**Kick-off: AC servomotor, 116 mm frame, 6 N m**

Builders of machine tools, robots and packaging machines need a compact servomotor to drive one axis. We are an electric motor works and plan 10,000 a year. The same frame will later come in three other lengths.

**Output**
- 6 N m continuous up to 2,000 rpm (1,250 W) and 16 N m peak, from the customer's three-phase 400 V drive.
- Belt or pinion pull of 650 N at the middle of the shaft end, with 125 N of thrust either way. Bearings last 20,000 hours at rated speed.
- Rotor inertia at most 6 kg cm². Cogging below 0.05 N m, for slow feeds.
- Position known at power-up without homing: at least 500,000 steps a turn over 3,000 turns.
- No holding brake.

**Fit**
- Mounting face 116 mm square, with a 95 j6 pilot 3 mm high and four M8 socket screws on a 130 mm circle, put in from the motor's side.
- Shaft end 24 k6 x 50 mm, with an 8 x 7 x 40 key and an M8 centre thread. Hubs seat on the shaft's shoulder.
- At most 210 mm behind the mounting face, 110 mm above the shaft axis, and 7.5 kg.
- One hybrid cable with an M23 connector carries power, earth and the two-wire encoder link. It must be able to leave toward either end or either side.

**Surroundings**
- IP65 against coolant splash, with a connection for sealing air where customers want more.
- Air up to 40 °C, with no fan and no cooling liquid.

**Our limits**
- Our presses deliver one piece a stroke.
- Connectors and encoders are bought complete.

**Design reasoning**

**1. What the shaft and the winding must carry**

The bearing centres lie 20 and 132 mm behind the mounting face, and the belt pulls 25 mm in front of it. The front bearing therefore carries 650 x 157/112 = 911 N and the rear one 650 x 45/112 = 261 N. At 16 N m the key sees 16/0.012 = 1,330 N.

Continuous torque is a heat problem, because only the outer skin and the customer's machine take the loss away. Peak torque is a matter of current and voltage.

**2. Direct drive**

The alternative is a third of the torque through a 3:1 reducer. Torque goes with rotor radius squared and inertia with its fourth power. The smaller rotor has a ninth of the inertia, and the ratio squared brings all of it back. The reducer then adds only length, backlash and wear, so the rotor shaft is the output.

The rotor runs in a 56 mm bore, 60 mm long. 6 N m needs a shear of 6/(2π x 0.028² x 0.06) = 20 kPa at the bore, which suits surface magnets without forced cooling.

**3. Twelve coils, ten poles, little cogging**

A distributed winding has coil heads that cross one another, which costs length and copper that makes no torque. I put one coil on each of twelve teeth. Its head stands only 7.3 mm off the steel.

- Each coil has 90 turns of 0.67 mm wire, with four coils in series to a phase, in star.
- At 2.53 N m/A, 2.6 A gives 6.6 N m cold. I estimate 6.1 N m hot.
- 7.4 A should give 16 N m once heat and saturation have taken their share.
- Back voltage is 307 V at 2,000 rpm, which leaves room under 400 V.

Twelve teeth and ten poles cog 60 times a turn, every 6°. Skewed slots would cancel this but make winding harder. Instead the magnets stand in two rows, 3° apart. One rotor sheet does both: its poles sit 1.5° off its locating tab, and the rear pack is the front one turned over.

The running gap is 28 - 27.6 = 0.4 mm, over a glass bandage that holds the magnets.

**4. Getting the heat out**

Copper loss is 3 x 2.6² x 2.8 ohm = 57 W cold, at 7.4 A/mm². Hot it nears 80 W, plus iron loss. At 10 W/m²K and 60 K above the air, the 0.085 m² of sides shed 51 W; the customer's machine must take the rest. Air round the coils would trap it, so slots, coil heads and connection board are potted in epoxy.

The stack is shrunk into the aluminium housing with 0.16 mm of interference. Aluminium outgrows steel by 11.4 millionths per kelvin, so the grip lasts 0.16/106/0.0000114 = 132 K above room temperature. At the top of the bore's tolerance it ends near 120 °C. A 4 mm dowel therefore stands in a notch of the stack. It takes 16/0.053 = 300 N, or 24 MPa in shear.

**5. A body that can grow**

A cast body needs a new die for each length. An extrusion needs one die and a saw stop. The housing is a 113 mm length of 6063-T6 between a die-cast flange and a die-cast rear shield. Both are centred by spigots and held by four M5 screws each.

The profile's corners are cut back so that the M8 mounting screws can be reached from behind.

**6. Bearings and shaft**

A 25 mm front bearing would leave a shoulder of at most 0.5 mm for the hub. I take a 6206 with a 30 mm bore, which leaves 1.6 mm after the seal's lead-in.

The front bearing is the fixed one, so the shaft grows toward the encoder and not into the customer's machine. A steel keeper clamps its outer ring, because the aluminium seat eases when warm. The rear 6204 slides in its seat under a wave washer of 160 N. That is more than the 125 N thrust, so with the shaft level thrust never reverses through the front bearing's play. With the shaft up, about 18 N of rotor weight leaves 17 N, so the washer's tolerance must be worked out and the shim chosen to suit.

With 285 N of thrust the front bearing's equivalent load is about 0.56 x 911 + 2 x 285 = 1,080 N. Its 19.5 kN rating gives (19,500/1,080)³ million turns, or 49,000 hours.

The C45 shaft is weakest in bending at the 23.4 mm relief beside the shoulder: 16.3 N m gives 13 MPa. With 6.4 MPa of torsion at 16 N m, and both tripled for the notch, that makes 51 MPa, against about 250 that C45 endures.

**7. Position, cable and coolant**

The bought optical encoder gives 2²⁰ steps a turn over 4,096 turns. It sits on a 1:10 taper in the shaft's tail. A sprung arm stops its body from turning but follows run-out and shaft growth.

The M23 connector stands on a bought swivel. A silicone clamp below it keeps the twist of the leads away from the plugs inside.

The swivel's end stop must clear the base's screws, so it stands 17° off a corner. It blocks 25° to each side, which leaves 45 - 17 - 25 = 3° past the nearest direction. With the hood's chin cut back 1.5 mm less it would block 37° and fall 9° short. The corner lies between the shaft end and the side opposite the air port, so the leads twist 183° at most. A corner at the rear would make that at least 270°.

An FKM shaft seal, O-rings on all three spigots and sealed connector joints are there to keep coolant out. An M5 port, plugged at the works, takes sealing air.

**8. Making**

- Flange, rear shield, cover: die-cast A380, with fits and joint faces turned. 10,000 a year carries the dies.
- Housing: extruded, sawn, bored, drilled and tapped.
- Stator and rotor sheets: 0.5 mm M400-50A, 120 of each. One piece a stroke means separate dies and strips, and 2.4 million strokes a year.
- Tooth insulators: moulded PPS-GF40, one shape for both ends of the stack.
- Connection board: FR4. It joins 24 coil ends without hand-run wires.
- Shaft: turned, milled, hardened at the seal track and ground.
- Balance plates: turned brass, drilled when the rotor is balanced.
- Keeper: stamped S355, zinc-plated. Torque arm: stamped and formed 301 spring steel. Lead clamp: moulded silicone.
- Bought: bearings, seals, magnets, wire, slot paper, encoder, connector, plugs, temperature sensor, screws.

**9. Assembly and service**

1. Bond the stator sheets; add slot paper, insulators and pins; wind and solder the coils.
2. Press the dowels into the housing and shrink it over the stator. Fit and solder the board, then pot.
3. Press plates and core packs on the shaft, glue and bind the magnets, balance, and fit the rear bearing.
4. Fit front bearing and keeper to the flange. Add rotor, circlip and seal.
5. Guide the rotor into the stator, since the magnets pull sideways, and screw on the flange.
6. Wire the rear shield on the bench. Hold it 60 mm behind the housing, connect both plugs, and close it on its dowel.
7. Mount and connect the encoder, then fit cover and key.

The cover alone gives access to the encoder. The leads' service loops let the shield come back 60 mm.

**10. Check against the brief**

- 6 N m to 2,000 rpm: 6.1 N m estimated hot; the heat that the customer's plate must take is to be worked out, and winding temperature in 40 °C air to be tested.
- 16 N m peak: estimated up to about 1,750 rpm at 400 V. Above that the voltage limits it. To be tested. If the buyer wants it to 2,000 rpm, which is still to be asked, the coils need fewer turns.
- Shaft load and bearing life: fatigue life met, 49,000 hours against 20,000; grease life to be worked out at the bearings' temperature, and tested.
- Inertia: about 4.8 kg cm² estimated; to be tested.
- Cogging: about 0.01 N m estimated; to be tested.
- Position: met, 1,048,576 steps and 4,096 turns for 500,000 and 3,000.
- No brake: met; the shaft turns freely without power.
- Mounting face and shaft end: met with bare 13 mm screw heads. The recesses pass 7.6 mm from each M8 axis, so a 15 mm washer (ISO 7092) has only about 0.1 mm to spare at nominal size, to be tested on extruded housings. A 16 mm one doesn't pass. In its 9 mm hole a screw can sit 0.5 mm off centre: a bare head then keeps 0.6 mm, but the 15 mm washer strikes, so washers need deeper recesses. The tightening torque that A380 bears under bare heads is to be worked out.
- Length: met, 184 of 210 mm. Height above the axis: met, 98 of 110 mm.
- Mass: 6.4 kg estimated, under 7.5 kg; to be weighed.
- Single M23 cable: met, seven of its nine contacts serve power, earth and link.
- Cable direction: met. The swivel turns 310°, 183° one way from the rear and 127° the other, and reaches both ends and both sides squarely.
- IP65: to be tested. Sealing-air connection: met.
- No fan or liquid: none fitted; the test of the winding's temperature shows whether that is enough.
- Other lengths: met for the housing profile, since one die serves them all. Shaft, core and winding change with the length.

design.py (build123d, millimetres) builds the pieces and their assembly, and ends with product, the parts list, where each made piece names the folder of its shop programs. Part 1 of 2:

FILE: design.py
import functools
import math

from build123d import *


# Round pieces have the motor's axis as their z, positive toward the shaft end, and y up. Sizes that end in _Z are measured from the mounting face.
UP = (Align.CENTER, Align.CENTER, Align.MIN)
DOWN = (Align.CENTER, Align.CENTER, Align.MAX)
STOCK = 0.5  # on the machined faces of the castings
DRAFT = 1.5  # degrees
SLIP = 0.08  # comes off a spigot's diameter
LEAD_IN = 0.5
PITCH = {2.5: 0.45, 3: 0.5, 4: 0.7, 5: 0.8, 8: 1.25}  # ISO 261, coarse
TAP_DRILL = {2.5: 2.05, 3: 2.5, 4: 3.3, 5: 4.2, 8: 6.8}

# Body section: four flats, sloping flanks, and a rib for each housing screw
BODY = 116
HALF = BODY / 2
TOP_FLAT, SIDE_FLAT = 33.1, 25.5  # half widths
FLANK_ANGLE, LEDGE_ANGLE = 21, 9
RIB_X, RIB_Y, RIB_ANGLE = 55.5, 35.5, 15  # the rib's outer corner, and the slope of its top; rib and flank leave room for an M8 socket head on its washer, ISO 7092
EDGE_R = 2
SCREW_X, SCREW_Y, SCREW_D, SCREW_LENGTH, SCREW_HOLE, SCREW_THREAD = 50.6, 32.3, 5, 20, 5.5, 18
COUNTERBORE_D, COUNTERBORE = 9.5, 5.5  # four more of these screws hold the flange, sunk into its face
CORNER_VOID, VOID_DEPTH = [(14, 55.7), (31.7, 55.7), (36.4, 44)], 25  # lightens each corner of the rear shield
PIN_D, PIN_DEPTH = 3.6, 10  # small cored holes in the castings' heavy places
DOWEL, DOWEL_D, DOWEL_LENGTH, DOWEL_PROUD = (54.4, 21.8), 3, 8, 2.5  # ISO 2338 m6 in the housing's rear end: the shield goes on one way only

# Spigots of flange, rear shield and cover, each with an O-ring squeezed by 20%
FRONT_SPIGOT_D, REAR_SPIGOT_D, SPIGOT_LENGTH = 104, 110, 6.5
CORD, GROOVE_FROM, GROOVE_WIDTH, GROOVE_DEPTH = 2, 1.8, 2.7, 1.6

# Flange, IM B5
FLANGE_T, FLANGE_R = 14, 14
PILOT_D, PILOT_H = 95, 3  # j6
FIXING_PCD, FIXING_HOLE = 130, 9  # for M8
FLANGE_RIBS = 8
FLANGE_POCKETS, FLANGE_POCKET_DEPTH = [[(9, 54.5), (37.5, 54.5), (37.5, 42.5), (42.5, 37.5), (42.5, 29), (28.5, 42.5)], [(54.5, 9), (54.5, 25), (45.5, 25)]], 10  # core out the mounting face
FLANGE_SLOT, FLANGE_PIN = [(50.5, -8.5), (54.7, -8.5), (54.7, 8.5), (50.5, 8.5)], (53.3, 40.5)  # likewise, at each flat and beside each fixing hole
BOSS_Z = -1.5  # the seal's boss stands back, so that a hub bears on the shaft's shoulder alone
SEAL_D, SEAL_OD, SEAL_W, SEAL_Z, SEAL_LIP_D, SEAL_STOP_Z = 30, 47, 7, -9, 43, -10.8  # DIN 3760 AS
FRONT_BEARING, FRONT_BEARING_Z = (30, 62, 16), -12  # 6206 C3, the fixed one
FRONT_SEAT_D = FRONT_BEARING[1] - 0.01  # K6; the two fits take 0.011 of the bearing's 0.013 to 0.028 of play
KEEPER, KEEPER_R, KEEPER_BORE, KEEPER_T, KEEPER_NIP = 68, 8, 55, 3, 0.1  # a plate clamps the outer ring, which stands out of its hub by the nip
KEEPER_PCD, KEEPER_HOLE, KEEPER_THREAD = 73, 4.5, 8.5  # its four M4 screws
SHAFT_CLIP_GROOVE, SHAFT_CLIP_SLOT, SHAFT_CLIP_T = 28.6, 1.6, 1.5  # DIN 471, 30 x 1.5
COLLAR_Z = FRONT_BEARING_Z - FRONT_BEARING[2]
HUB_END_Z = COLLAR_Z + KEEPER_NIP

# Housing
HOUSING_LENGTH = 113
EXTRUDED_BORE = 102.5
HOUSING_VOID = [(17, 55.7), (31.5, 55.7), (35.2, 46.2)]  # lightens each corner
LOCK_RING_D, LOCK_RING_W = 107.6, 3  # a groove that the potting fills: it holds the stator endwise
STATOR_PIN_D, STATOR_PIN_LENGTH, STATOR_PIN_TIP, STATOR_PIN_IN = 4, 6, 51.5, 4  # ISO 2338 m6 through the underside, in a notch of the stack: it clocks the stator and bears its torque
SHIELD_Z = -FLANGE_T - HOUSING_LENGTH

# Rear shield; its z is 0 at the joint with the housing
SHIELD_LENGTH, SHIELD_STEP, STEP_R, EAR_T = 36, 32, 4, 5
REAR_HALF, REAR_SIDE_FLAT, REAR_TOP_FLAT, REAR_BOTTOM = 55, 24.7, 32, 57  # the section at the cover
SEAT_CROWN, SEAT_R = 52.3, 100  # the arched top and bottom of the cover's seat
PAD, PAD_Y, PAD_BACK = 29, 59, 15.5  # the connector's pad: square, height over the axis, middle behind the joint
REAR_BEARING = (20, 47, 14)  # 6204 C3, the floating one
REAR_HUB_END, REAR_BEARING_FACE = 3, 2
WAVE_HIGH, SHIM_T = 2.2, 0.5  # the wave washer is 3.6 high when free, and presses with 160 N, more than the rated thrust
REAR_SHOULDER = REAR_BEARING_FACE - REAR_BEARING[2] - WAVE_HIGH - SHIM_T
WELL_D, WELL_FLOOR, WELL_SEAT, FLOOR_T = 78, -18, 7, 3  # the encoder's well
GROMMET_Y, GROMMET_HOLE, GROMMET_BORE = 33, 6, 4  # the hole passes the sensor's plug
CUP_D, SHIELD_PIN = 103.8, (53.2, 22.8)  # the hollow toward the stator, and the cored hole behind each ledge; one is shifted to take the dowel
WAIST_FLAT, WAIST_ANGLE = 50.5, 31.5  # four flats in that hollow keep the wall behind the recesses
EARTH_R, EARTH_ANGLE, EARTH_FACE = 33.5, 135, -9  # the earth screw's boss
AIR_X, AIR_BACK, AIR_SPOT = 56, 15, 13  # M5 port for sealing air, on the far side; it leaves the works plugged

# Cover; its z is 0 at the joint with the rear shield
COVER_Z = SHIELD_Z - SHIELD_LENGTH
COVER_PLATE, COVER_HEIGHT, COVER_WALL, COVER_BORE = 5, 21, 3, 70.8
BAND_CROWN, BAND_REAR_CROWN, BAND_REAR_HALF, BAND_KNEE, DOME_R = 30.8, 26.2, 38, 3, 300
COVER_SCREW_X, COVER_SCREW_Y, COVER_HOLE, COVER_THREAD = 32.3, 40.8, 4.5, 9
PRY_NOTCH, PRY_DEPTH = [(16, 46), (24, 46), (24, 55), (16, 55)], 1.5  # two opposite notches in the joint face, to lever the cover off

# Stator: 12 tooth coils of 90 turns of 0.67 mm wire, four in series to a phase, in star; 2.8 ohm a phase; 2.53 N m/A and 307 V at 2,000 rpm when cold
TEETH, SHEET, SHEETS = 12, 0.5, 120
STACK = SHEET * SHEETS
STACK_Z = -46  # its front end
STACK_REAR_Z = STACK_Z - STACK
STATOR_D, STATOR_BORE, SHRINK = 106, 56, 0.16  # the housing grips up to 150 C, or 120 C at the top of its H7 bore
NOTCH_W, NOTCH_FLOOR = STATOR_PIN_D + 0.1, STATOR_PIN_TIP - 0.5
TOOTH_W, TOOTH_NECK, TOOTH_TIP, YOKE, SLOT_MOUTH = 8, 31, 29, 46, 3  # neck, tip and yoke are measured from the axis
PAPER, LINER, SKIRT, SKIRT_DRAFT = 0.18, 1.1, 5, 0.05  # paper lines each slot from end to end, and the insulators' skirts lap it; the wire lies LINER off the steel
SADDLE, CHEEK_H, INNER_CHEEK, OUTER_CHEEK = 1.5, 8, 14.2, 22.4  # the tooth insulator
POST_H, POST_W, POST_END, GATE_MARK = 10, 1.6, 51, 0.15  # the board's seat
LUG_W, LUG_END, TERMINAL_X, TERMINAL_Y, TERMINAL_D, TERMINAL_SUNK = 3.2, 49.5, 47.7, 4.2, 1.2, 4  # two lugs on the outer cheek, with a pin for each end of the wire
COIL_GAP, LEAD_X, LEAD_D, WRAP_H = 2.2, 43, 0.75, 1.5  # the gap between two coils passes the winding needle
FRONT_POTTING_H, REAR_POTTING_H = 9, 13.5  # the resin covers the board and its joints
BOARD_D, BOARD_BORE, BOARD_T, PIN_PROUD = 103, 64, 1.6, 1
BOARD_Z = STACK_REAR_Z - POST_H
POWER_POST, SENSOR_POST = 1.2, 0.4  # the pins of the two headers
TERMINAL_HOLE, POWER_HOLE, SENSOR_HOLE = 1.5, 1.4, 0.6
POWER_HEADER_R, POWER_ANGLE = 36.5, 330  # seen from the rear
SENSOR_HEADER_R, SENSOR_R, SENSOR_ANGLE = 34.5, 38, 255  # seen from the rear

# Keyed, latching plugs: poles, pitch, thickness, reach into the socket, height of the grip, height of the socket
POWER_PLUG, SENSOR_PLUG, ENCODER_PLUG = (3, 5, 5, 6, 5, 10), (2, 1.25, 2.4, 4, 2, 8.5), (5, 1.25, 2.4, 4, 2, 6)
SOCKET_WALL = 0.8

# Rotor: ten poles of two magnets each; 0.4 of running gap; 4.8 kg cm2
POLES, MAGNET_ROWS = 10, 2
SKEW = 180 / math.lcm(TEETH, POLES)  # the two rows stand half a period of the cogging apart, which leaves 0.01 N m of it
CORE_FLAT, CORE_RIB, CORE_BORE, CORE_PRESS = 24, 0.9, 32, 0.04
LIGHT_R, LIGHT_D = 20, 4
MAGNET_W, MAGNET_R, BANDAGE_T, BOND = 13, 27.25, 0.35, 0.04
TAB_W, TAB_R, CORE_WAY_W, CORE_WAY_R = 4.8, 14.3, 5, 14  # a tab in each sheet's bore runs in a groove of the shaft: it lines the sheets up and carries the torque
PLATE_D, PLATE_T, PLATE_BORE = 52, 3, CORE_BORE - 0.03  # brass grows more than steel, so its fit is tighter

# Shaft
SHAFT_END_D, SHAFT_END = 24, 50  # DIN 748, k6
KEY_W, KEY_H, KEY_LENGTH, KEYWAY = 8, 7, 40, 4
KEYWAY_W = KEY_W - 0.03  # P9
CENTRE_THREAD, CENTRE_DRILLED, CENTRE_CONE = 19, 25, 12.2  # DIN 332 DS M8
K6 = 0.01  # oversize of the shaft end and the bearing seats
COLLAR_D, SHOULDER_D, TAIL_D, TAIL_Z = 36, 26, 19, -146
RELIEF_W, RELIEF_DEPTH = 2, 0.3
TAPER_D, TAPER_DEPTH, TAPER, TAIL_THREAD, TAIL_DRILLED = 9.25, 12, 0.1, 22, 25  # 1:10 seat for the encoder, and its M4 thread
TAIL_CONE = 11.5  # a 60 degree centre at its mouth takes the tailstock and leads the encoder in
REAR_BEARING_Z = SHIELD_Z + REAR_BEARING_FACE

# Encoder and its torque arm
ENCODER_D, ENCODER_Z, ENCODER_LENGTH, ENCODER_SCREW_Y, ENCODER_BOLT_SEAT = 37, -149, 20, 14, -8
ENCODER_BOARD, SOCKET_Y, SOCKET_H = -22.2, 15, ENCODER_PLUG[2] + 2 * SOCKET_WALL
ARM_T, ARM_BEND, ARM_SCREW_X, ARM_HOLE = 0.3, 1.2, 31, 3.4
ARM_FRAME, ARM_CORNER, ARM_BORE, ARM_DROP = 23.5, 8, 39, 4  # its frame lies round the encoder, behind the feet
ARM_LEG, ARM_LEG_W, ARM_OUTER_TOE, ARM_INNER_TOE, ARM_TOE_R, ARM_ROOT_R = 25.5, 20, 35, 10, 2, 0.5
ARM_SEAT = ENCODER_Z + ARM_T - SHIELD_Z

# Connector: z is up from its pad, x runs along the motor, and the barrel points to -x
BASE, BASE_T, BASE_LEDGE, BASE_PITCH, BASE_THREAD, BASE_DRILLED = 28, 6, 3.8, 22.6, 5.5, 7
NECK_D, ELBOW_LOW, ELBOW_TOP, ELBOW_WIDTH, ELBOW_R, ELBOW_CHEEK = 24.6, 10.3, 39, 27, 14, 8.5
MATING_H, HOOD_END, BARREL_END = 25, -23.7, -40
CHIN_X, CHIN_LOW = -14.1, 8.3
STOP_R, STOP_D, STOP_H, STOP_ANGLE = 13.9, 3, 10, 152  # beside a base screw, where both ends and both sides stay free
HOOD_SCREW_X, HOOD_SCREW_Y, HOOD_LEDGE = 4.5, 10.6, 35.4
WIRE_WAY = 18
SEAM, GASKET_W, GASKET_T, GASKET_SEAT = 0.02, 1, 1, 0.8  # a gasket lies in a rebate of the hood, squeezed by 20%
SWIVEL_BORE, SWIVEL_CORD, SWIVEL_GLAND = 21, 1, 1.4  # an O-ring seals and brakes the swivel

# Its insert. From a phase it is 5 through the air to the shell, and over 6 to any signal contact.
CONTACT_R, SIGNAL_R, CONTACT_TIP, EARTH_TIP, CONTACT_TAIL = 5, 5.4, -4, -2, -21  # earth makes first and breaks last
POWER_PIN, POWER_CRIMP, SIGNAL_PIN, SIGNAL_CRIMP = 2, 2.8, 1, 1.6
INSERT_Z, INSERT_T, INSERT_TAIL_D, INSERT_BACK = BARREL_END - HOOD_END + 1, 5, 14.9, CONTACT_TAIL - 4  # its chambers reach 4 past the crimps
POWER_CHAMBER, BRAKE_CHAMBER, DATA_CHAMBER, SHROUD_D, SHROUD_BORE, SHROUD_TOP = 3.3, 1.8, 2.6, 5.4, 3.8, -1.5
POWER_CONTACTS = {"U": (0, 0), "V": (CONTACT_R, -60), "W": (CONTACT_R, 60)}  # radius, and degrees from the top
EARTH_CONTACT = (CONTACT_R, 0)
SIGNAL_CONTACTS = {"brake +": (SIGNAL_R, 120), "data +": (SIGNAL_R, 152), "screen": (SIGNAL_R, 180), "data -": (SIGNAL_R, -152), "brake -": (SIGNAL_R, -120)}
CONTACTS = POWER_CONTACTS | SIGNAL_CONTACTS | {"PE": EARTH_CONTACT}

# Leads and their clamp
POWER_LEAD, DATA_CABLE, SENSOR_LEAD = 2, 2.4, 0.9  # over the insulation
LANE_R, LANE_THROAT, LANES = 5.8, 1.2, {"screen": 18, "W": 90, "U": 162, "V": 234, "PE": 306}  # where each lead passes the clamp
CLAMP_D, CLAMP_T = WIRE_WAY + 0.6, 4


def tan(degrees):
    return math.tan(math.radians(degrees))


def polar(radius, degrees):
    return radius * math.cos(math.radians(degrees)), radius * math.sin(math.radians(degrees))


def corners(x, y):
    return [(x, y), (-x, y), (-x, -y), (x, -y)]


def rotated(rows, degrees):
    c, s = polar(1, degrees)
    return [(x * c - y * s, x * s + y * c, *more) for x, y, *more in rows]


def all_round(upper, lower=None):
    """A whole outline from its quarter between +x and +y; a row is x, y and perhaps that corner's radius."""
    right = [(x, -y, *more) for x, y, *more in reversed(lower or upper) if y] + list(upper)
    return right + [(-x, y, *more) for x, y, *more in reversed(right) if x]


def in_each_corner(points, radius):
    return [[(sx * x, sy * y, radius) for x, y in points] for sx, sy in corners(1, 1)]


def outline(rows):
    """A face through corners (x, y) or (x, y, radius)."""
    clockwise = sum(a[0] * b[1] - a[1] * b[0] for a, b in zip(rows, rows[1:] + rows[:1])) < 0
    with BuildSketch() as face:
        with BuildLine():
            Polyline(*[row[:2] for row in (rows[::-1] if clockwise else rows)], close=True)
        make_face()
        for x, y, radius in (row for row in rows if len(row) > 2):
            fillet(face.vertices().sort_by_distance((x, y, 0))[0], radius)
    return face.sketch


def turned(rows, arc=360, middle=180):
    """The solid that a half section of corners (r, z) or (r, z, radius) gives about z."""
    with BuildPart() as ring:
        with BuildSketch(Plane.XZ.rotated((0, 0, middle - arc / 2))):
            add(outline(rows))
        revolve(axis=Axis.Z, revolution_arc=arc)
    return ring.part


def tapered(*levels):
    """A solid with straight sides through sections (z, face)."""
    with BuildPart() as solid:
        for z, face in levels:
            with BuildSketch(Plane.XY.offset(z)):
                add(face)
        loft(ruled=True)
    return solid.part


def pocket(rows, depth):
    """A drafted core, from the cast face down."""
    with BuildPart() as core:
        with BuildSketch(Plane.XY.offset(STOCK)):
            add(outline(rows))
        extrude(amount=-depth - STOCK, taper=DRAFT)
        fillet(core.faces().sort_by(Axis.Z)[0].edges(), 0.6)
    return core.part


def boss(r, height):
    """A drafted boss with a rounded foot, up from z = 0."""
    return turned([(0, -1), (r + 0.9, -1), (r + 0.9, 0), (r, 0, 0.8), (r - 0.3, height), (0, height)])


def core_pins(places):
    return [Pos(*at, STOCK) * turned([(0, 0), (PIN_D / 2, 0), (PIN_D / 2 - PIN_DEPTH * tan(2 * DRAFT), -PIN_DEPTH, 0.8), (0, -PIN_DEPTH)]) for at in places]


def tapped(d, thread, drilled):
    """A blind tapped hole, down from z = 0."""
    return turned([(0, 0), (d / 2, 0), (d / 2, -thread), (TAP_DRILL[d] / 2, -thread), (TAP_DRILL[d] / 2, -drilled), (0, -drilled - TAP_DRILL[d] / 2 * tan(20))])


def reamed(d, depth):
    """A dowel's hole with its lead-in, down from z = 0; the drill goes 1 deeper than the reamer."""
    drill = d / 2 - 0.1
    return turned([(0, 0), (d / 2 + 0.3, 0), (d / 2, -0.3), (d / 2, -depth), (drill, -depth), (drill, -depth - 1), (0, -depth - 1 - drill * tan(20))])


def spigot_section(d):
    """(r, distance from the joint) along a spigot with its O-ring groove and lead-in."""
    r, floor = (d - SLIP) / 2, d / 2 - GROOVE_DEPTH
    return [(r, 0), (r, GROOVE_FROM), (floor, GROOVE_FROM), (floor, GROOVE_FROM + GROOVE_WIDTH), (r, GROOVE_FROM + GROOVE_WIDTH), (r, SPIGOT_LENGTH - LEAD_IN), (r - LEAD_IN, SPIGOT_LENGTH)]


def on_flank(top_flat, x, y, slope):
    """Where the line that rises inward from (x, y) at that slope meets the flank."""
    run = (x - top_flat - (HALF - y) * tan(FLANK_ANGLE)) / (1 - tan(slope) * tan(FLANK_ANGLE))
    return x - run, y + run * tan(slope)


HOUSING_SCREWS = corners(SCREW_X, SCREW_Y)
FIXINGS = corners(*polar(FIXING_PCD / 2, 45))
KEEPER_SCREWS = corners(*polar(KEEPER_PCD / 2, 45))
COVER_SCREWS = corners(COVER_SCREW_X, COVER_SCREW_Y)
BASE_SCREWS = corners(BASE_PITCH / 2, BASE_PITCH / 2)
HOOD_SCREWS = [(HOOD_SCREW_X, side * HOOD_SCREW_Y) for side in (1, -1)]
ARM_SCREWS = [(side * ARM_SCREW_X, 0) for side in (1, -1)]
ENCODER_SCREWS = [(0, side * ENCODER_SCREW_Y) for side in (1, -1)]


# ---- Frame

def flange_cores():
    pockets = [rows for points in FLANGE_POCKETS for rows in in_each_corner(points, 1.5)] + [rotated([(*point, 1.5) for point in FLANGE_SLOT], turn) for turn in range(0, 360, 90)]
    return [pocket(rows, FLANGE_POCKET_DEPTH) for rows in pockets] + core_pins(corners(*FLANGE_PIN))


@functools.cache
def flange_casting():
    """A dished web carries the seal's boss and the bearing's hub; the pull is along the axis."""
    back, spigot_end, hub_end = -FLANGE_T - STOCK, -FLANGE_T - SPIGOT_LENGTH - STOCK, HUB_END_Z - STOCK
    pilot, spigot, bore, seal = PILOT_D / 2 + STOCK, FRONT_SPIGOT_D / 2 + STOCK, FRONT_BEARING[1] / 2 - 0.3, SEAL_OD / 2 - STOCK
    lean = (FLANGE_T + 2 * STOCK) * tan(DRAFT)
    with BuildPart() as flange:
        for z, less in ((STOCK, 0), (back, lean)):
            with BuildSketch(Plane.XY.offset(z)):
                RectangleRounded(BODY - 2 * less, BODY - 2 * less, FLANGE_R - less)
        loft(ruled=True)
        Hole(spigot - 2)
        add(turned([(seal, BOSS_Z), (27.5, BOSS_Z, 0.8), (28, -7, 1.5), (33, -7, 3), (43, -0.5, 1.5), (43.3, PILOT_H + STOCK), (pilot - 0.1, PILOT_H + STOCK), (pilot + 0.1, STOCK, 0.6), (spigot + 1, STOCK),
                    (spigot + 1, back), (spigot + 0.1, back, 0.6), (spigot - 0.1, spigot_end), (48.2, spigot_end), (47.4, -3.6, 1.5), (36.8, -10.5, 2), (36, hub_end), (bore, hub_end), (bore - 0.7, FRONT_BEARING_Z - STOCK, 0.8),
                    (27, FRONT_BEARING_Z - STOCK), (26.8, SEAL_STOP_Z, 0.8), (SEAL_LIP_D / 2 - 0.3, SEAL_STOP_Z), (SEAL_LIP_D / 2 - 0.5, SEAL_Z + STOCK), (seal - 0.4, SEAL_Z + STOCK, 0.6)]))
        with BuildPart(mode=Mode.PRIVATE) as rib:
            with BuildSketch(Plane.YZ.offset(34)):
                Polygon((-2, -4), (-1.2, -27), (1.2, -27), (2, -4), align=None)
            extrude(amount=15)
            with BuildSketch(Plane.XZ):
                add(outline([(34, -9), (46, -2), (49, -2), (49, -15), (34, -26)]))
            extrude(amount=3, both=True, mode=Mode.INTERSECT)
        with PolarLocations(0, FLANGE_RIBS):
            add(rib.part)
        fillet(flange.edges(Select.NEW), 0.8)
        with Locations(*[(x, y, hub_end) for x, y in KEEPER_SCREWS]):
            Cone(4, 4.5, -7.3 - hub_end, align=UP)
            Cone(1.5, 1.2, 8, align=UP, mode=Mode.SUBTRACT)  # cored leads for the drill
        add(flange_cores(), mode=Mode.SUBTRACT)
        with Locations(*[(x, y, STOCK) for x, y in FIXINGS]):
            Cone(FIXING_HOLE / 2 - 0.9, FIXING_HOLE / 2 - 0.3, STOCK - back, align=DOWN, mode=Mode.SUBTRACT)
        with Locations(*HOUSING_SCREWS):
            add(turned([(0, STOCK), (COUNTERBORE_D / 2 - 0.3, STOCK), (COUNTERBORE_D / 2 - 0.6, STOCK - COUNTERBORE), (SCREW_HOLE / 2 - 0.3, STOCK - COUNTERBORE), (SCREW_HOLE / 2 - 0.7, back), (0, back)]), mode=Mode.SUBTRACT)
    return flange.part


# What the lathe leaves of the flange, as (r, z)
FLANGE_FACE = [(40, PILOT_H), (PILOT_D / 2 - LEAD_IN, PILOT_H), (PILOT_D / 2, PILOT_H - LEAD_IN), (PILOT_D / 2, 0), (BODY * 0.7, 0)]
FLANGE_SPIGOT = [(r, -FLANGE_T - along) for r, along in spigot_section(FRONT_SPIGOT_D)]
FLANGE_BORE = [(FRONT_SEAT_D / 2 + LEAD_IN, HUB_END_Z), (FRONT_SEAT_D / 2, HUB_END_Z + LEAD_IN), (FRONT_SEAT_D / 2, FRONT_BEARING_Z), (26, FRONT_BEARING_Z)]
SEAL_BORE = [(SEAL_OD / 2 + 0.4, BOSS_Z), (SEAL_OD / 2, BOSS_Z - 1.1), (SEAL_OD / 2, SEAL_Z), (SEAL_LIP_D / 2, SEAL_Z), (SEAL_LIP_D / 2, SEAL_STOP_Z - STOCK)]


def make_flange():
    with BuildPart() as flange:
        add(flange_casting())
        add(turned([*FLANGE_FACE, (BODY * 0.7, 5), (40, 5)]), mode=Mode.SUBTRACT)
        add(turned([(BODY * 0.7, -FLANGE_T), *FLANGE_SPIGOT, (47, -FLANGE_T - SPIGOT_LENGTH), (47, -24), (BODY * 0.7, -24)]), mode=Mode.SUBTRACT)
        add(turned([(26, HUB_END_Z - 1), (43, HUB_END_Z - 1), (43, HUB_END_Z), *FLANGE_BORE]), mode=Mode.SUBTRACT)
        add(turned([(0, BOSS_Z), *SEAL_BORE, (0, SEAL_STOP_Z - STOCK)]), mode=Mode.SUBTRACT)
        with Locations(*[Pos(x, y, HUB_END_Z) * Rot(180, 0, 0) for x, y in KEEPER_SCREWS]):
            add(tapped(4, KEEPER_THREAD, KEEPER_THREAD + 1.5), mode=Mode.SUBTRACT)
        with Locations(*FIXINGS):
            Hole(FIXING_HOLE / 2)
        with Locations(*HOUSING_SCREWS):
            CounterBoreHole(SCREW_HOLE / 2, COUNTERBORE_D / 2, COUNTERBORE, FLANGE_T)
    return flange.part


KEEPER_OUTLINE = [(x, y, KEEPER_R) for x, y in corners(KEEPER / 2, KEEPER / 2)]


def make_bearing_keeper():
    """Holds the front bearing's outer ring on its shoulder, also when heat eases the seat"""
    with BuildPart() as keeper:
        with BuildSketch():
            add(outline(KEEPER_OUTLINE))
            Circle(KEEPER_BORE / 2, mode=Mode.SUBTRACT)
            with Locations(*KEEPER_SCREWS):
                Circle(KEEPER_HOLE / 2, mode=Mode.SUBTRACT)
        extrude(amount=KEEPER_T)
    return keeper.part


HOUSING_CORNERS = all_round([
    (HALF, SIDE_FLAT, EDGE_R),
    (RIB_X, SIDE_FLAT + (HALF - RIB_X) * tan(LEDGE_ANGLE), 0.8),
    (RIB_X, RIB_Y, 1.5),
    (*on_flank(TOP_FLAT, RIB_X, RIB_Y, RIB_ANGLE), 3),
    (TOP_FLAT, HALF, EDGE_R),
])
STATOR_SEAT, STATOR_END = STACK_Z - SHIELD_Z, STACK_REAR_Z - SHIELD_Z
LOCK_RING_Z, STATOR_PIN_Z = STATOR_END - FRONT_POTTING_H / 2, STATOR_END + STATOR_PIN_IN
HOUSING_BORE = [(REAR_SPIGOT_D / 2 + LEAD_IN, 0), (REAR_SPIGOT_D / 2, 1.4), (REAR_SPIGOT_D / 2, SPIGOT_LENGTH + 0.5), (STATOR_D / 2 + LEAD_IN, SPIGOT_LENGTH + 0.5), (STATOR_D / 2, SPIGOT_LENGTH + 1.9),
                (STATOR_D / 2, STATOR_SEAT), (FRONT_SPIGOT_D / 2, STATOR_SEAT), (FRONT_SPIGOT_D / 2, HOUSING_LENGTH - 1.4), (FRONT_SPIGOT_D / 2 + LEAD_IN, HOUSING_LENGTH)]


@functools.cache
def housing_profile():
    with BuildSketch() as profile:
        add(outline(HOUSING_CORNERS))
        Circle(EXTRUDED_BORE / 2, mode=Mode.SUBTRACT)
        add([outline(rows) for rows in in_each_corner(HOUSING_VOID, 1.5)], mode=Mode.SUBTRACT)
    return profile.sketch


def make_housing():
    """An extrusion, cut to each of the frame's four lengths; z is 0 at its rear end."""
    with BuildPart() as housing:
        extrude(housing_profile(), amount=HOUSING_LENGTH)
        add(turned([(0, 0), *HOUSING_BORE, (0, HOUSING_LENGTH)]), mode=Mode.SUBTRACT)
        with Locations(Rot(180, 0, 0), Pos(0, 0, HOUSING_LENGTH)), Locations(*HOUSING_SCREWS):
            add(tapped(SCREW_D, SCREW_THREAD, SCREW_THREAD + 2), mode=Mode.SUBTRACT)
        with Locations((0, 0, LOCK_RING_Z)):
            Cylinder(LOCK_RING_D / 2, LOCK_RING_W, mode=Mode.SUBTRACT)
        with Locations(Pos(*DOWEL) * Rot(180, 0, 0)):
            add(reamed(DOWEL_D, DOWEL_LENGTH - DOWEL_PROUD), mode=Mode.SUBTRACT)
        with Locations(Pos(0, -HALF, STATOR_PIN_Z) * Rot(90, 0, 0)):
            add(reamed(STATOR_PIN_D, STATOR_PIN_LENGTH), mode=Mode.SUBTRACT)
    return housing.part


def shield_section(half, side_flat, top_flat, bottom):
    waist = [(half, side_flat, EDGE_R), (*on_flank(top_flat, half, side_flat, LEDGE_ANGLE), 1.5)]
    return outline(all_round(waist + [(top_flat, HALF, EDGE_R)], waist + [(top_flat + (HALF - bottom) * tan(FLANK_ANGLE), bottom, EDGE_R)]))


def ear_section(less):
    return outline([(RIB_X - less, 18), (RIB_X - less, RIB_Y - less, 1.5), (RIB_X - 20, RIB_Y + 20 * tan(RIB_ANGLE) - less), (RIB_X - 20, 18)])


@functools.cache
def shield_skin():
    """The rear shield's outside. A slide forms the top with its pad, so the top needs no draft."""
    rear = -SHIELD_LENGTH - STOCK
    ear = tapered((STOCK, ear_section(0)), (-EAR_T, ear_section(EAR_T * tan(DRAFT))))
    ear = ear.fillet(0.6, ear.faces().sort_by(Axis.Z)[0].edges())
    with BuildPart() as skin:
        add(tapered((STOCK, shield_section(HALF, SIDE_FLAT, TOP_FLAT, HALF)), (rear, shield_section(REAR_HALF, REAR_SIDE_FLAT, REAR_TOP_FLAT, REAR_BOTTOM))))
        step = turned([(SEAT_R + 20, -SHIELD_STEP), (SEAT_R + 0.2, -SHIELD_STEP, STEP_R), (SEAT_R - 0.1, rear - 2), (SEAT_R + 20, rear - 2)], 60, 90)
        with PolarLocations(0, 2), Locations((0, SEAT_CROWN - SEAT_R)):
            add(step, mode=Mode.SUBTRACT)
        on_rim = lambda p: rear + 0.1 < p.Z < 0.1 - SHIELD_STEP and abs(p.Y) > SIDE_FLAT + 10 and (abs(p.Y) > REAR_BOTTOM - 0.2 or abs(p.X) > TOP_FLAT - 5)
        fillet([edge for edge in skin.edges() if on_rim(edge.center())], 1.2)
        add([ear, ear.mirror(Plane.XZ), ear.mirror(Plane.YZ), ear.mirror(Plane.XZ).mirror(Plane.YZ)])
        fillet([edge for edge in skin.edges(Select.NEW) if edge.center().Z < 0], 1)
        with BuildSketch(Plane.ZX.offset(HALF - 1)):
            with Locations((-PAD_BACK, 0)):
                RectangleRounded(PAD, PAD, 3)
        extrude(amount=PAD_Y + STOCK - HALF + 1, taper=3)
    return skin.part


PAD_PLANE = Plane(origin=(0, PAD_Y, -PAD_BACK), x_dir=(0, 0, 1), z_dir=(0, 1, 0))
AIR_PLANE = Plane(origin=(AIR_X, 0, -AIR_BACK), x_dir=(0, 0, 1), z_dir=(1, 0, 0))


def wire_way():
    """The cored hole under the connector, with a lead-in for the clamp."""
    return PAD_PLANE.location * turned([(0, STOCK), (WIRE_WAY / 2 + 0.9, STOCK), (WIRE_WAY / 2, -0.4), (WIRE_WAY / 2 - 0.6, -11.5), (0, -11.5)])


def shield_cores():
    return [pocket(rows, VOID_DEPTH) for rows in in_each_corner(CORNER_VOID, 1.5)] + core_pins([DOWEL, *corners(*SHIELD_PIN)[1:]])


@functools.cache
def shield_casting():
    """A cup that opens toward the stator."""
    rear, floor, tip, hub_end = -SHIELD_LENGTH - STOCK, -SHIELD_LENGTH + 3.5, SPIGOT_LENGTH + STOCK, REAR_HUB_END + STOCK
    spigot, well, bore, web = REAR_SPIGOT_D / 2 + STOCK, WELL_D / 2 - 0.4, REAR_BEARING[1] / 2 - 0.3, WELL_FLOOR + FLOOR_T
    with BuildPart() as hollow:
        add(turned([(0, tip), (CUP_D / 2, tip), (CUP_D / 2 - 1, floor, 1.5), (41.6, floor, 1.5), (41, web, 2), (28, web, 0.8), (27.3, hub_end), (bore, hub_end), (bore - 0.6, REAR_SHOULDER + STOCK, 0.8),
                    (18.5, REAR_SHOULDER + STOCK), (18.3, WELL_FLOOR), (well - 0.7, WELL_FLOOR, 0.8), (well, rear), (0, rear)]))
        for x, y in corners(*polar(1, WAIST_ANGLE)):
            split(bisect_by=Plane(origin=(x * WAIST_FLAT, y * WAIST_FLAT, 0), z_dir=(-x, -y, tan(DRAFT))))
    with BuildPart() as shield:
        add(shield_skin())
        add(turned([(0, STOCK), (spigot + 0.1, STOCK), (spigot - 0.1, tip), (0, tip)]))
        add(hollow.part, mode=Mode.SUBTRACT)
        with Locations(*[(x, y, floor - 1) for x, y in COVER_SCREWS]):
            Cone(4.6, 4.1, 11, align=UP)
        with Locations(*[(x, y, rear) for x, y in COVER_SCREWS]):
            Cone(1.5, 1.2, 8, align=UP, mode=Mode.SUBTRACT)  # cored leads for the drill
        with Locations(*[(x, y, WELL_FLOOR) for x, y in ARM_SCREWS]):
            add(boss(4, WELL_FLOOR - ARM_SEAT + STOCK), rotation=(180, 0, 0))
        with Locations((*polar(EARTH_R, EARTH_ANGLE), web)):
            add(boss(4.3, EARTH_FACE - web))
        add(shield_cores(), mode=Mode.SUBTRACT)
        add(wire_way(), mode=Mode.SUBTRACT)
    return shield.part


# What the lathe leaves of the rear shield, as (r, z)
SHIELD_SPIGOT = spigot_section(REAR_SPIGOT_D)
SHIELD_BORE = [(REAR_BEARING[1] / 2 + LEAD_IN, REAR_HUB_END), (REAR_BEARING[1] / 2, REAR_HUB_END - LEAD_IN), (REAR_BEARING[1] / 2, REAR_SHOULDER), (17.5, REAR_SHOULDER)]
WELL_BORE = [(WELL_D / 2 + LEAD_IN, -SHIELD_LENGTH), (WELL_D / 2, 1.4 - SHIELD_LENGTH), (WELL_D / 2, WELL_SEAT - SHIELD_LENGTH), (WELL_D / 2 - 1.5, WELL_SEAT + 1.5 - SHIELD_LENGTH)]


def make_rear_shield():
    with BuildPart() as shield:
        add(shield_casting())
        add(turned([(BODY * 0.7, 0), *SHIELD_SPIGOT, (48, SPIGOT_LENGTH), (48, 9), (BODY * 0.7, 9)]), mode=Mode.SUBTRACT)
        add(turned([(17.5, 5), (30, 5), (30, REAR_HUB_END), *SHIELD_BORE]), mode=Mode.SUBTRACT)
        add(turned([(0, -SHIELD_LENGTH - 1), (BODY * 0.7, -SHIELD_LENGTH - 1), (BODY * 0.7, -SHIELD_LENGTH), *WELL_BORE, (36, WELL_BORE[-1][1]), (36, ARM_SEAT), (0, ARM_SEAT)]), mode=Mode.SUBTRACT)
        with Locations(PAD_PLANE):
            Box(PAD + 2, PAD + 2, 1, align=UP, mode=Mode.SUBTRACT)
            with Locations(*BASE_SCREWS):
                add(tapped(2.5, BASE_THREAD, BASE_DRILLED), mode=Mode.SUBTRACT)
        with Locations(AIR_PLANE):
            Cylinder(AIR_SPOT / 2, 3, align=UP, mode=Mode.SUBTRACT)
            Cylinder(5 / 2, 8, align=DOWN, mode=Mode.SUBTRACT)
        with Locations(*HOUSING_SCREWS):
            Hole(SCREW_HOLE / 2, EAR_T + 0.5)
        with Locations(*[Pos(x, y, -SHIELD_LENGTH) * Rot(180, 0, 0) for x, y in COVER_SCREWS]):
            add(tapped(4, COVER_THREAD, COVER_THREAD + 2), mode=Mode.SUBTRACT)
        for places, d in ((ARM_SCREWS, 3), ([polar(EARTH_R, EARTH_ANGLE)], 4), ([(0, GROMMET_Y)], GROMMET_HOLE)):
            with Locations(*places):
                Hole(d / 2)
    return shield.part


def band_section(half, side_flat, crown):
    with BuildSketch() as section:
        with BuildLine():
            for side in (1, -1):
                ThreePointArc((half, side * side_flat), (0, side * crown), (-half, side * side_flat))
                Line((side * half, -side_flat), (side * half, side_flat))
        make_face()
    return section.sketch


def band(wall):
    """The raised band across the cover, or, with a wall, the room inside it."""
    low, slope = -COVER_HEIGHT - 1, (REAR_HALF - BAND_REAR_HALF) / (COVER_HEIGHT - BAND_KNEE)
    half, rear_half = REAR_HALF - wall * 1.4, BAND_REAR_HALF - wall * 1.4 - slope
    with BuildPart() as solid:
        add(tapered((STOCK, band_section(HALF, REAR_SIDE_FLAT - 0.7 - wall, BAND_CROWN - wall)), (low, band_section(HALF, REAR_SIDE_FLAT - 2.4 - wall, BAND_REAR_CROWN - wall))))
        with BuildSketch(Plane.XZ):
            add(outline([(half, 1), (half - 0.3, -BAND_KNEE, 5), (rear_half, low), (-rear_half, low), (0.3 - half, -BAND_KNEE, 5), (-half, 1)]))
        extrude(amount=HALF, both=True, mode=Mode.INTERSECT)
        with Locations((0, 0, DOME_R - COVER_HEIGHT)):
            Sphere(DOME_R - wall, rotation=(90, -90, 0), mode=Mode.INTERSECT)
        crown = solid.faces().sort_by(Axis.Z)[0].edges()
        ridges = [edge for edge in solid.edges() if abs(edge.center().X) > 30 and abs(edge.center().Y) > 15 and edge.bounding_box().size.Z > 0.1 and edge not in crown]
        fillet(crown + ridges, 2.4)
    return solid.part


def plate_section(less):
    """The cover's plate, between the flanks and the arches of its seat."""
    with BuildSketch() as section:
        add(outline(all_round([(REAR_TOP_FLAT - less + (HALF - 22) * tan(FLANK_ANGLE), 22), (REAR_TOP_FLAT - less, HALF)])))
        for side in (1, -1):
            with Locations((0, side * (SEAT_CROWN - SEAT_R))):
                Circle(SEAT_R - less, mode=Mode.INTERSECT)
        fillet([corner for corner in section.vertices() if abs(corner.Y) > 30], EDGE_R)
    return section.sketch


@functools.cache
def cover_cores():
    """The room for the encoder inside the spigot, and a pocket in each end of the band outside it"""
    low, tip, inner, outer = -COVER_HEIGHT - 1, SPIGOT_LENGTH + STOCK, COVER_BORE / 2, WELL_D / 2 + STOCK + 0.2
    with BuildPart() as room:
        add(band(COVER_WALL))
        add(turned([(0, tip), (inner - 0.5, tip), (inner - 1.5, low), (0, low)]), mode=Mode.INTERSECT)
        add(turned([(0, tip), (inner, tip), (inner - 0.3, -2, 0.8), (0, -2)]))
    with BuildPart() as ends:
        add(band(COVER_WALL))
        add(turned([(0, STOCK), (outer, STOCK), (outer + 0.6, low), (0, low)]), mode=Mode.SUBTRACT)
    return [room.part, *ends.solids()]


def pry_notches():
    return [pocket(rotated([(*point, 1) for point in PRY_NOTCH], turn), PRY_DEPTH) for turn in (0, 180)]


@functools.cache
def cover_casting():
    spigot = WELL_D / 2 + STOCK
    with BuildPart() as cover:
        add(tapered((STOCK, plate_section(0)), (-COVER_PLATE, plate_section(0.2))))
        fillet(cover.faces().sort_by(Axis.Z)[0].edges(), 1)
        add(band(0))
        at_plate = [edge for edge in cover.edges() if abs(edge.center().Z + COVER_PLATE) < 0.01 and abs(edge.center().X) < 1 and 20 < abs(edge.center().Y) < 40]
        fillet(at_plate, 2)
        add(turned([(0, STOCK), (spigot + 0.1, STOCK), (spigot - 0.1, SPIGOT_LENGTH + STOCK), (0, SPIGOT_LENGTH + STOCK)]))
        add(cover_cores() + pry_notches(), mode=Mode.SUBTRACT)
    return cover.part


COVER_SPIGOT = spigot_section(WELL_D)


def make_cover():
    with BuildPart() as cover:
        add(cover_casting())
        add(turned([(BODY * 0.6, 0), *COVER_SPIGOT, (33, SPIGOT_LENGTH), (33, 9), (BODY * 0.6, 9)]), mode=Mode.SUBTRACT)
        with Locations(*COVER_SCREWS):
            Hole(COVER_HOLE / 2)
    return cover.part


# ---- Stator

def slot_outline():
    """The slot about +x, between two teeth; its mouth runs out into the bore."""
    half_pitch = 180 / TEETH
    side = rotated([(TOOTH_NECK, -TOOTH_W / 2, 0.5), (YOKE, -TOOTH_W / 2, 0.5)], half_pitch)
    upper = [(STATOR_BORE / 2 - 2, SLOT_MOUTH / 2, 0.3), (TOOTH_TIP, SLOT_MOUTH / 2, 0.3), *side]
    return [(x, -y, r) for x, y, r in upper] + [(YOKE / math.cos(math.radians(half_pitch)), 0, 0.5)] + upper[::-1]


SLOTS = [rotated(slot_outline(), (k + 0.5) * 360 / TEETH) for k in range(TEETH)]
NOTCH = [(-NOTCH_W / 2, -NOTCH_FLOOR, 0.3), (NOTCH_W / 2, -NOTCH_FLOOR, 0.3), (NOTCH_W / 2, -STATOR_D / 2 - 1, 0.3), (-NOTCH_W / 2, -STATOR_D / 2 - 1, 0.3)]  # behind a tooth, where the yoke has least to carry


@functools.cache
def stator_section():
    with BuildSketch() as section:
        Circle((STATOR_D + SHRINK) / 2)
        Circle(STATOR_BORE / 2, mode=Mode.SUBTRACT)
        add([outline(rows) for rows in (*SLOTS, NOTCH)], mode=Mode.SUBTRACT)
    return section.sketch


def make_stator_lamination():
    with BuildPart() as lamination:
        extrude(stator_section(), amount=SHEET)
    return lamination.part


def liner_outline(inset, *radius):
    """The slot about +x from flap to flap, so far inside the steel."""
    half_pitch, flank = 180 / TEETH, -TOOTH_W / 2 - inset
    side = rotated([(TOOTH_NECK - 2 * inset - 0.5, -INNER_CHEEK / 2), (TOOTH_NECK + inset, -INNER_CHEEK / 2), (TOOTH_NECK + inset, flank, *radius), (YOKE - inset, flank, *radius)], half_pitch)
    return [(x, -y, *more) for x, y, *more in side] + [((YOKE - inset) / math.cos(math.radians(half_pitch)), 0, *radius)] + side[::-1]


def liner_section(*radius):
    with BuildSketch() as section:
        add(outline(liner_outline(0, *radius)[1:-1]))
        add(outline(liner_outline(PAPER, *[r - PAPER for r in radius])), mode=Mode.SUBTRACT)
    return section.sketch


def make_slot_liner():
    """One piece of paper for the slot about +x, as long as the stack."""
    with BuildPart() as liner:
        extrude(liner_section(0.5), amount=STACK)
    return liner.part


COIL_FROM, COIL_TO, COIL_INSIDE = TOOTH_NECK + LINER, YOKE - LINER, TOOTH_W / 2 + LINER
TERMINAL_PINS = [(TERMINAL_X, side * TERMINAL_Y) for side in (-1, 1)]  # start and finish of the coil
TERMINAL_LENGTH = TERMINAL_SUNK + POST_H - CHEEK_H + BOARD_T + PIN_PROUD


def skirt_section(off_steel, less, *radius):
    """The channel that reaches into half a slot."""
    tooth, inside, inner, outer = TOOTH_W / 2 + off_steel + less, COIL_INSIDE - less, INNER_CHEEK / 2 - less, OUTER_CHEEK / 2 - less
    near, far = TOOTH_NECK + off_steel + less, YOKE - off_steel - less
    return outline([(near, tooth, *radius), (far, tooth, *radius), (far, outer), (COIL_TO + less, outer), (COIL_TO + less, inside), (COIL_FROM - less, inside), (COIL_FROM - less, inner), (near, inner)])


def insulator_walls(taper, post_end):
    """The two cheeks that hold the coil's head, the post for the board, and the lugs for the pins."""
    lugs = [(COIL_TO + 0.4, LUG_END, y, LUG_W, CHEEK_H) for x, y in TERMINAL_PINS]
    with BuildPart() as walls:
        for start, end, y, width, height in ((TOOTH_NECK, COIL_FROM, 0, INNER_CHEEK, CHEEK_H), (COIL_TO, YOKE, 0, OUTER_CHEEK, CHEEK_H), (COIL_TO + 0.4, post_end, 0, POST_W, POST_H), *lugs):
            with BuildSketch():
                with Locations(((start + end) / 2, y)):
                    Rectangle(end - start, width)
            extrude(amount=height, taper=taper)
    return walls.part


@functools.cache
def make_tooth_insulator():
    """An end cap for the tooth along +x; z is 0 on the stack's end. Both ends take the same cap, and only the rear one gets pins."""
    with BuildPart() as insulator:
        add(tapered((0, skirt_section(PAPER + 0.02, 0, 0.5)), (-SKIRT, skirt_section(PAPER + 0.02, SKIRT_DRAFT, 0.5))))
        mirror(about=Plane.XZ)
        with BuildSketch(Plane.YZ.offset(TOOTH_NECK + 0.5)):
            add(outline([(-COIL_INSIDE, 0), (COIL_INSIDE, 0), (COIL_INSIDE - 0.03, SADDLE, 1.4), (0.03 - COIL_INSIDE, SADDLE, 1.4)]))
        extrude(amount=YOKE - TOOTH_NECK - 1)
        add(insulator_walls(1, POST_END))
        with Locations(*[(x, y, CHEEK_H) for x, y in TERMINAL_PINS]):
            Hole(TERMINAL_D / 2 - 0.04, TERMINAL_SUNK)
    return insulator.part


def make_terminal_pin():
    """Its barbed end is at z = 0; the barbs are left out"""
    with BuildPart() as pin:
        Cylinder(TERMINAL_D / 2, TERMINAL_LENGTH, align=UP)
        chamfer(pin.edges().filter_by(GeomType.CIRCLE), 0.3)
    return pin.part


@functools.cache
def coil_turns():
    """The turns about the tooth along +x, which grow with the slot; z is 0 at the stack's rear end."""
    with BuildPart() as turns:
        for x in (COIL_FROM, COIL_TO):
            build = x * tan(180 / TEETH) - COIL_GAP / 2 / math.cos(math.pi / TEETH) - COIL_INSIDE
            with BuildSketch(Plane.YZ.offset(x)):
                with Locations((0, STACK / 2)):
                    RectangleRounded(2 * (COIL_INSIDE + build), STACK + 2 * (SADDLE + build), 1.4 + build)
        loft(ruled=True)
        with BuildSketch(Plane.YZ):
            with Locations((0, STACK / 2)):
                RectangleRounded(2 * COIL_INSIDE, STACK + 2 * SADDLE, 1.4)
        extrude(amount=YOKE, mode=Mode.SUBTRACT)
    return turns.part


def make_coil():
    """The winder wraps start and finish twice round their pins, where they are stripped and soldered."""
    over = -CHEEK_H - WRAP_H / 2
    with BuildPart() as coil:
        add(coil_turns())
        for x, y in TERMINAL_PINS:
            with BuildLine():
                FilletPolyline((LEAD_X, y, -SADDLE - 2), (LEAD_X, y, over), (x - TERMINAL_D / 2 - 0.2, y, over), radius=1.5)
            with BuildSketch(Plane.XY.offset(-SADDLE - 2)):
                with Locations((LEAD_X, y)):
                    Circle(LEAD_D / 2)
            sweep()
            with Locations((x, y, -CHEEK_H - WRAP_H)):
                add(ring(TERMINAL_D, TERMINAL_D + 2 * LEAD_D, WRAP_H))
    return coil.part


def poles_of(plug):
    """Where a plug's poles lie along its width."""
    return [(k - (plug[0] - 1) / 2) * plug[1] for k in range(plug[0])]


def make_temperature_sensor():
    """A flat PT1000 probe in two sleeves, which hangs from the board between two coils; z is 0 on the board's underside."""
    with BuildPart() as sensor:
        Box(4, 1.8, POST_H + 12, align=DOWN)
        with Locations(*[(0, y) for y in poles_of(SENSOR_PLUG)]):
            Cylinder(SENSOR_POST / 2, BOARD_T + PIN_PROUD, align=UP)
    return sensor.part


FLIP = Rot(0, 180, 0)
SENSOR_PLACE = Rot(0, 0, SENSOR_ANGLE) * Pos(SENSOR_R, 0)  # these three on the board
POWER_HEADER = Rot(0, 0, POWER_ANGLE) * Pos(POWER_HEADER_R, 0, BOARD_T + POWER_PLUG[-1]) * Rot(0, 0, -90)
SENSOR_HEADER = Rot(0, 0, SENSOR_ANGLE) * Pos(SENSOR_HEADER_R, 0, BOARD_T + SENSOR_PLUG[-1]) * Rot(0, 0, -90)
COIL_PADS = [rotated(TERMINAL_PINS, k * 360 / TEETH) for k in range(TEETH)]
POWER_PADS = rotated([(POWER_HEADER_R, y) for y in poles_of(POWER_PLUG)], POWER_ANGLE)  # U, V, W
SENSOR_HEADER_PADS, SENSOR_PADS = (rotated([(r, y) for y in poles_of(SENSOR_PLUG)], SENSOR_ANGLE) for r in (SENSOR_HEADER_R, SENSOR_R))


def make_interconnection_board():
    """Joins the 24 pins into three phases and the star point, and carries the sensor and both headers; its top faces the rear."""
    with BuildPart() as board:
        with BuildSketch():
            Circle(BOARD_D / 2)
            for places, d in (([(0, 0)], BOARD_BORE), ([pad for coil in COIL_PADS for pad in coil], TERMINAL_HOLE), (POWER_PADS, POWER_HOLE), (SENSOR_HEADER_PADS + SENSOR_PADS, SENSOR_HOLE)):
                with Locations(*places):
                    Circle(d / 2, mode=Mode.SUBTRACT)
        extrude(amount=BOARD_T)
    return board.part


def tooth_room():
    """What a tooth's two caps and the ends of its wire take from the resin."""
    with BuildPart() as cap:
        extrude(skirt_section(0, 0), amount=-SKIRT)
        mirror(about=Plane.XZ)
        add(insulator_walls(0, POST_END + GATE_MARK))
        with Locations(((TOOTH_NECK + YOKE) / 2, 0)):
            Box(YOKE - TOOTH_NECK, 2 * COIL_INSIDE, SADDLE, align=UP)
    with BuildPart() as room:
        add([coil_turns(), Rot(180, 0, 0) * cap.part, Pos(0, 0, STACK) * cap.part])
        for x, y in TERMINAL_PINS:
            with BuildSketch(Plane.XZ.offset(-y)):
                add(outline([(LEAD_X - 0.5, -SADDLE - 2), (LUG_END, -SADDLE - 2), (LUG_END, TERMINAL_SUNK - CHEEK_H - TERMINAL_LENGTH), (x - 1, TERMINAL_SUNK - CHEEK_H - TERMINAL_LENGTH), (x - 1, -POST_H), (LEAD_X - 0.5, -POST_H)]))
            extrude(amount=LUG_W / 2, both=True)
    return room.part

def make_potting():
    """Epoxy that fills the slots and the housing's groove and embeds both coil heads and the board, cast in a vacuum round a mandrel; z is 0 at the stack's rear end."""
    liner = liner_section()
    with BuildPart() as board:
        add(ring(BOARD_BORE, BOARD_D, BOARD_T))
        add(SENSOR_PLACE * make_temperature_sensor())
        for place, plug in ((POWER_HEADER, POWER_PLUG), (SENSOR_HEADER, SENSOR_PLUG)):
            with Locations(place):
                Box(*socket_size(plug), plug[-1] + BOARD_T + PIN_PROUD, align=DOWN)
    with BuildPart() as potting:
        with BuildSketch():
            Circle(NOTCH_FLOOR - 1)
            Circle(STATOR_BORE / 2, mode=Mode.SUBTRACT)
            add(stator_section(), mode=Mode.SUBTRACT)
            with PolarLocations(0, TEETH, 180 / TEETH):
                add(liner, mode=Mode.SUBTRACT)
        extrude(amount=STACK)
        add(Pos(0, 0, STACK) * ring(STATOR_BORE, FRONT_SPIGOT_D, FRONT_POTTING_H))
        add(Pos(0, 0, -REAR_POTTING_H) * ring(STATOR_BORE, STATOR_D, REAR_POTTING_H))
        add(Pos(0, 0, LOCK_RING_Z - STATOR_END - LOCK_RING_W / 2) * ring(STATOR_D - 2, LOCK_RING_D, LOCK_RING_W))
        room = tooth_room()
        with PolarLocations(0, TEETH):
            add(room, mode=Mode.SUBTRACT)
        add(Pos(0, 0, -POST_H) * FLIP * board.part, mode=Mode.SUBTRACT)
    return potting.part


# ---- Rotor

def seat_section(d, free_end, shoulder):
    """(r, z) along a ground seat, from its free end to the relief at its shoulder."""
    way, r = math.copysign(1, shoulder - free_end), d / 2
    return [(r, free_end), (r, shoulder - way * RELIEF_W), (r - RELIEF_DEPTH, shoulder - way * RELIEF_W), (r - RELIEF_DEPTH, shoulder)]


CORE_SHOULDER_Z, CORE_END_Z = STACK_Z + PLATE_T, STACK_REAR_Z - PLATE_T - 2
JOURNAL_END_Z = REAR_BEARING_Z - REAR_BEARING[2]
SEATS = {  # diameter, free end and shoulder of each ground seat
    "end": (SHAFT_END_D + K6, SHAFT_END - 1, 0),
    "front": (FRONT_BEARING[0] + K6, -2.9, COLLAR_Z),
    "core": (CORE_BORE + CORE_PRESS, CORE_END_Z + 1.5, CORE_SHOULDER_Z),
    "rear": (REAR_BEARING[0] + K6, JOURNAL_END_Z, REAR_BEARING_Z),
}
TAIL_CENTRE = (TAIL_CONE - TAPER_D) / (2 * tan(30) - TAPER)  # how deep the centre meets the taper
TAPER_BORE = [(TAIL_CONE / 2, TAIL_Z), ((TAPER_D - TAPER * TAIL_CENTRE) / 2, TAIL_Z + TAIL_CENTRE), ((TAPER_D - TAPER * TAPER_DEPTH) / 2, TAIL_Z + TAPER_DEPTH)]


def make_shaft():
    front = [(SHAFT_END_D / 2 - 1, SHAFT_END), *seat_section(*SEATS["end"]), (SEAL_D / 2 - 1.35, 0), *seat_section(*SEATS["front"]), (COLLAR_D / 2 - 0.3, COLLAR_Z), (COLLAR_D / 2, COLLAR_Z - 0.3)]
    rear = [(TAIL_D / 2 - LEAD_IN, TAIL_Z), (TAIL_D / 2, TAIL_Z + LEAD_IN), (TAIL_D / 2, JOURNAL_END_Z - 1.5), *seat_section(*SEATS["rear"]), (SHOULDER_D / 2 - 0.3, REAR_BEARING_Z), (SHOULDER_D / 2, REAR_BEARING_Z + 0.3),
            (SHOULDER_D / 2, CORE_END_Z), (CORE_BORE / 2 - 0.4, CORE_END_Z), *seat_section(*SEATS["core"]), (COLLAR_D / 2 - 0.3, CORE_SHOULDER_Z), (COLLAR_D / 2, CORE_SHOULDER_Z + 0.3)]
    with BuildPart() as shaft:
        add(turned([(0, SHAFT_END), *front, *rear[::-1], *TAPER_BORE, (0, TAIL_Z + TAPER_DEPTH)]))
        add(turned([(SHAFT_CLIP_GROOVE / 2, FRONT_BEARING_Z), (20, FRONT_BEARING_Z), (20, FRONT_BEARING_Z + SHAFT_CLIP_SLOT), (SHAFT_CLIP_GROOVE / 2, FRONT_BEARING_Z + SHAFT_CLIP_SLOT)]), mode=Mode.SUBTRACT)
        with Locations((0, 0, SHAFT_END)):
            add(tapped(8, CENTRE_THREAD, CENTRE_DRILLED), mode=Mode.SUBTRACT)
            Cone(0, CENTRE_CONE / 2, CENTRE_CONE / 2 / tan(30), align=DOWN, mode=Mode.SUBTRACT)
        with Locations(Pos(0, 0, TAIL_Z) * Rot(180, 0, 0)):
            add(tapped(4, TAIL_THREAD, TAIL_DRILLED), mode=Mode.SUBTRACT)
        with BuildSketch(Plane.YZ.offset(SHAFT_END_D / 2 - KEYWAY)):
            with Locations((0, SHAFT_END / 2)):
                SlotOverall(KEY_LENGTH, KEYWAY_W, rotation=90)
        extrude(amount=KEY_H, mode=Mode.SUBTRACT)
        with BuildSketch(Plane.YZ.offset(CORE_WAY_R)):
            SlotCenterPoint((0, CORE_END_Z), (0, STACK_Z), CORE_WAY_W)
        extrude(amount=KEYWAY, mode=Mode.SUBTRACT)
    return shaft.part


POCKET_HALF = MAGNET_W / 2 + 0.05
CORE_OUTLINE = [row for k in range(POLES) for row in rotated([(CORE_FLAT + CORE_RIB, -POCKET_HALF, 0.3), (CORE_FLAT, -POCKET_HALF, 0.3), (CORE_FLAT, POCKET_HALF, 0.3), (CORE_FLAT + CORE_RIB, POCKET_HALF, 0.3)], k * 360 / POLES + SKEW / 2)]
LIGHT_HOLES = [polar(LIGHT_R, k * 360 / POLES + SKEW / 2) for k in range(POLES)]


def make_rotor_lamination():
    """A flat for each pole between two locating ribs, and a lightening hole under it, where the flux is least. The poles stand half the skew off the tab, so the rear pack is the front one turned over."""
    with BuildPart() as lamination:
        with BuildSketch():
            add(outline(CORE_OUTLINE))
            Circle(CORE_BORE / 2, mode=Mode.SUBTRACT)
            add(outline([(CORE_BORE / 2 + 1, -TAB_W / 2), (CORE_BORE / 2 + 1, TAB_W / 2), (TAB_R, TAB_W / 2, 0.3), (TAB_R, -TAB_W / 2, 0.3)]))
            with Locations(*LIGHT_HOLES):
                Circle(LIGHT_D / 2, mode=Mode.SUBTRACT)
        extrude(amount=SHEET)
    return lamination.part


def make_magnet():
    """A loaf for the pole along +x."""
    with BuildPart() as magnet:
        with BuildSketch() as loaf:
            with Locations((CORE_FLAT + BOND, 0)):
                Rectangle(5, MAGNET_W, align=(Align.MIN, Align.CENTER))
            Circle(MAGNET_R, mode=Mode.INTERSECT)
            chamfer(loaf.vertices().group_by(Axis.X)[0], 0.3)
        extrude(amount=STACK / MAGNET_ROWS - BOND)
    return magnet.part


def ring(bore, outside, width):
    with BuildPart() as part:
        with BuildSketch():
            Circle(outside / 2)
            Circle(bore / 2, mode=Mode.SUBTRACT)
        extrude(amount=width)
    return part.part


def make_bandage():
    return ring(2 * MAGNET_R, 2 * (MAGNET_R + BANDAGE_T), STACK)


def make_balance_plate():
    """Closes the stack; the holes that balancing drills into it differ from rotor to rotor and are left out"""
    with BuildPart() as plate:
        add(ring(PLATE_BORE, PLATE_D, PLATE_T))
        chamfer(plate.edges().filter_by(GeomType.CIRCLE), 0.3)
    return plate.part


# ---- Bearings, rings and seals

def ball_track(bore, outside):
    """Radius of the balls' circle, and of a ball."""
    return (bore + outside) / 4, 0.15 * (outside - bore)


def make_bearing_inner(bore, outside, width):
    track, ball = ball_track(bore, outside)
    with BuildPart() as inner:
        add(ring(bore, 2 * track - 1.2 * ball, width))
        chamfer(inner.edges().filter_by(GeomType.CIRCLE).group_by(SortBy.RADIUS)[0], 0.5)
        with Locations((0, 0, width / 2)):
            Torus(track, ball + 0.02, mode=Mode.SUBTRACT)
    return inner.part


def make_bearing_outer(bore, outside, width):
    """The outer ring with both seals and the ring that the balls sweep"""
    track, ball = ball_track(bore, outside)
    land, lip = track + 0.6 * ball, track - 0.6 * ball + 0.05
    with BuildPart() as outer:
        add(turned([(land, 0), (outside / 2 - 0.5, 0), (outside / 2, 0.5), (outside / 2, width - 0.5), (outside / 2 - 0.5, width), (land, width), (land, width - 0.3), (lip, width - 0.3), (lip, width - 1.5),
                    (land, width - 1.5), (land, 1.5), (lip, 1.5), (lip, 0.3), (land, 0.3)]))
        with Locations((0, 0, width / 2)):
            Torus(track, ball)
    return outer.part
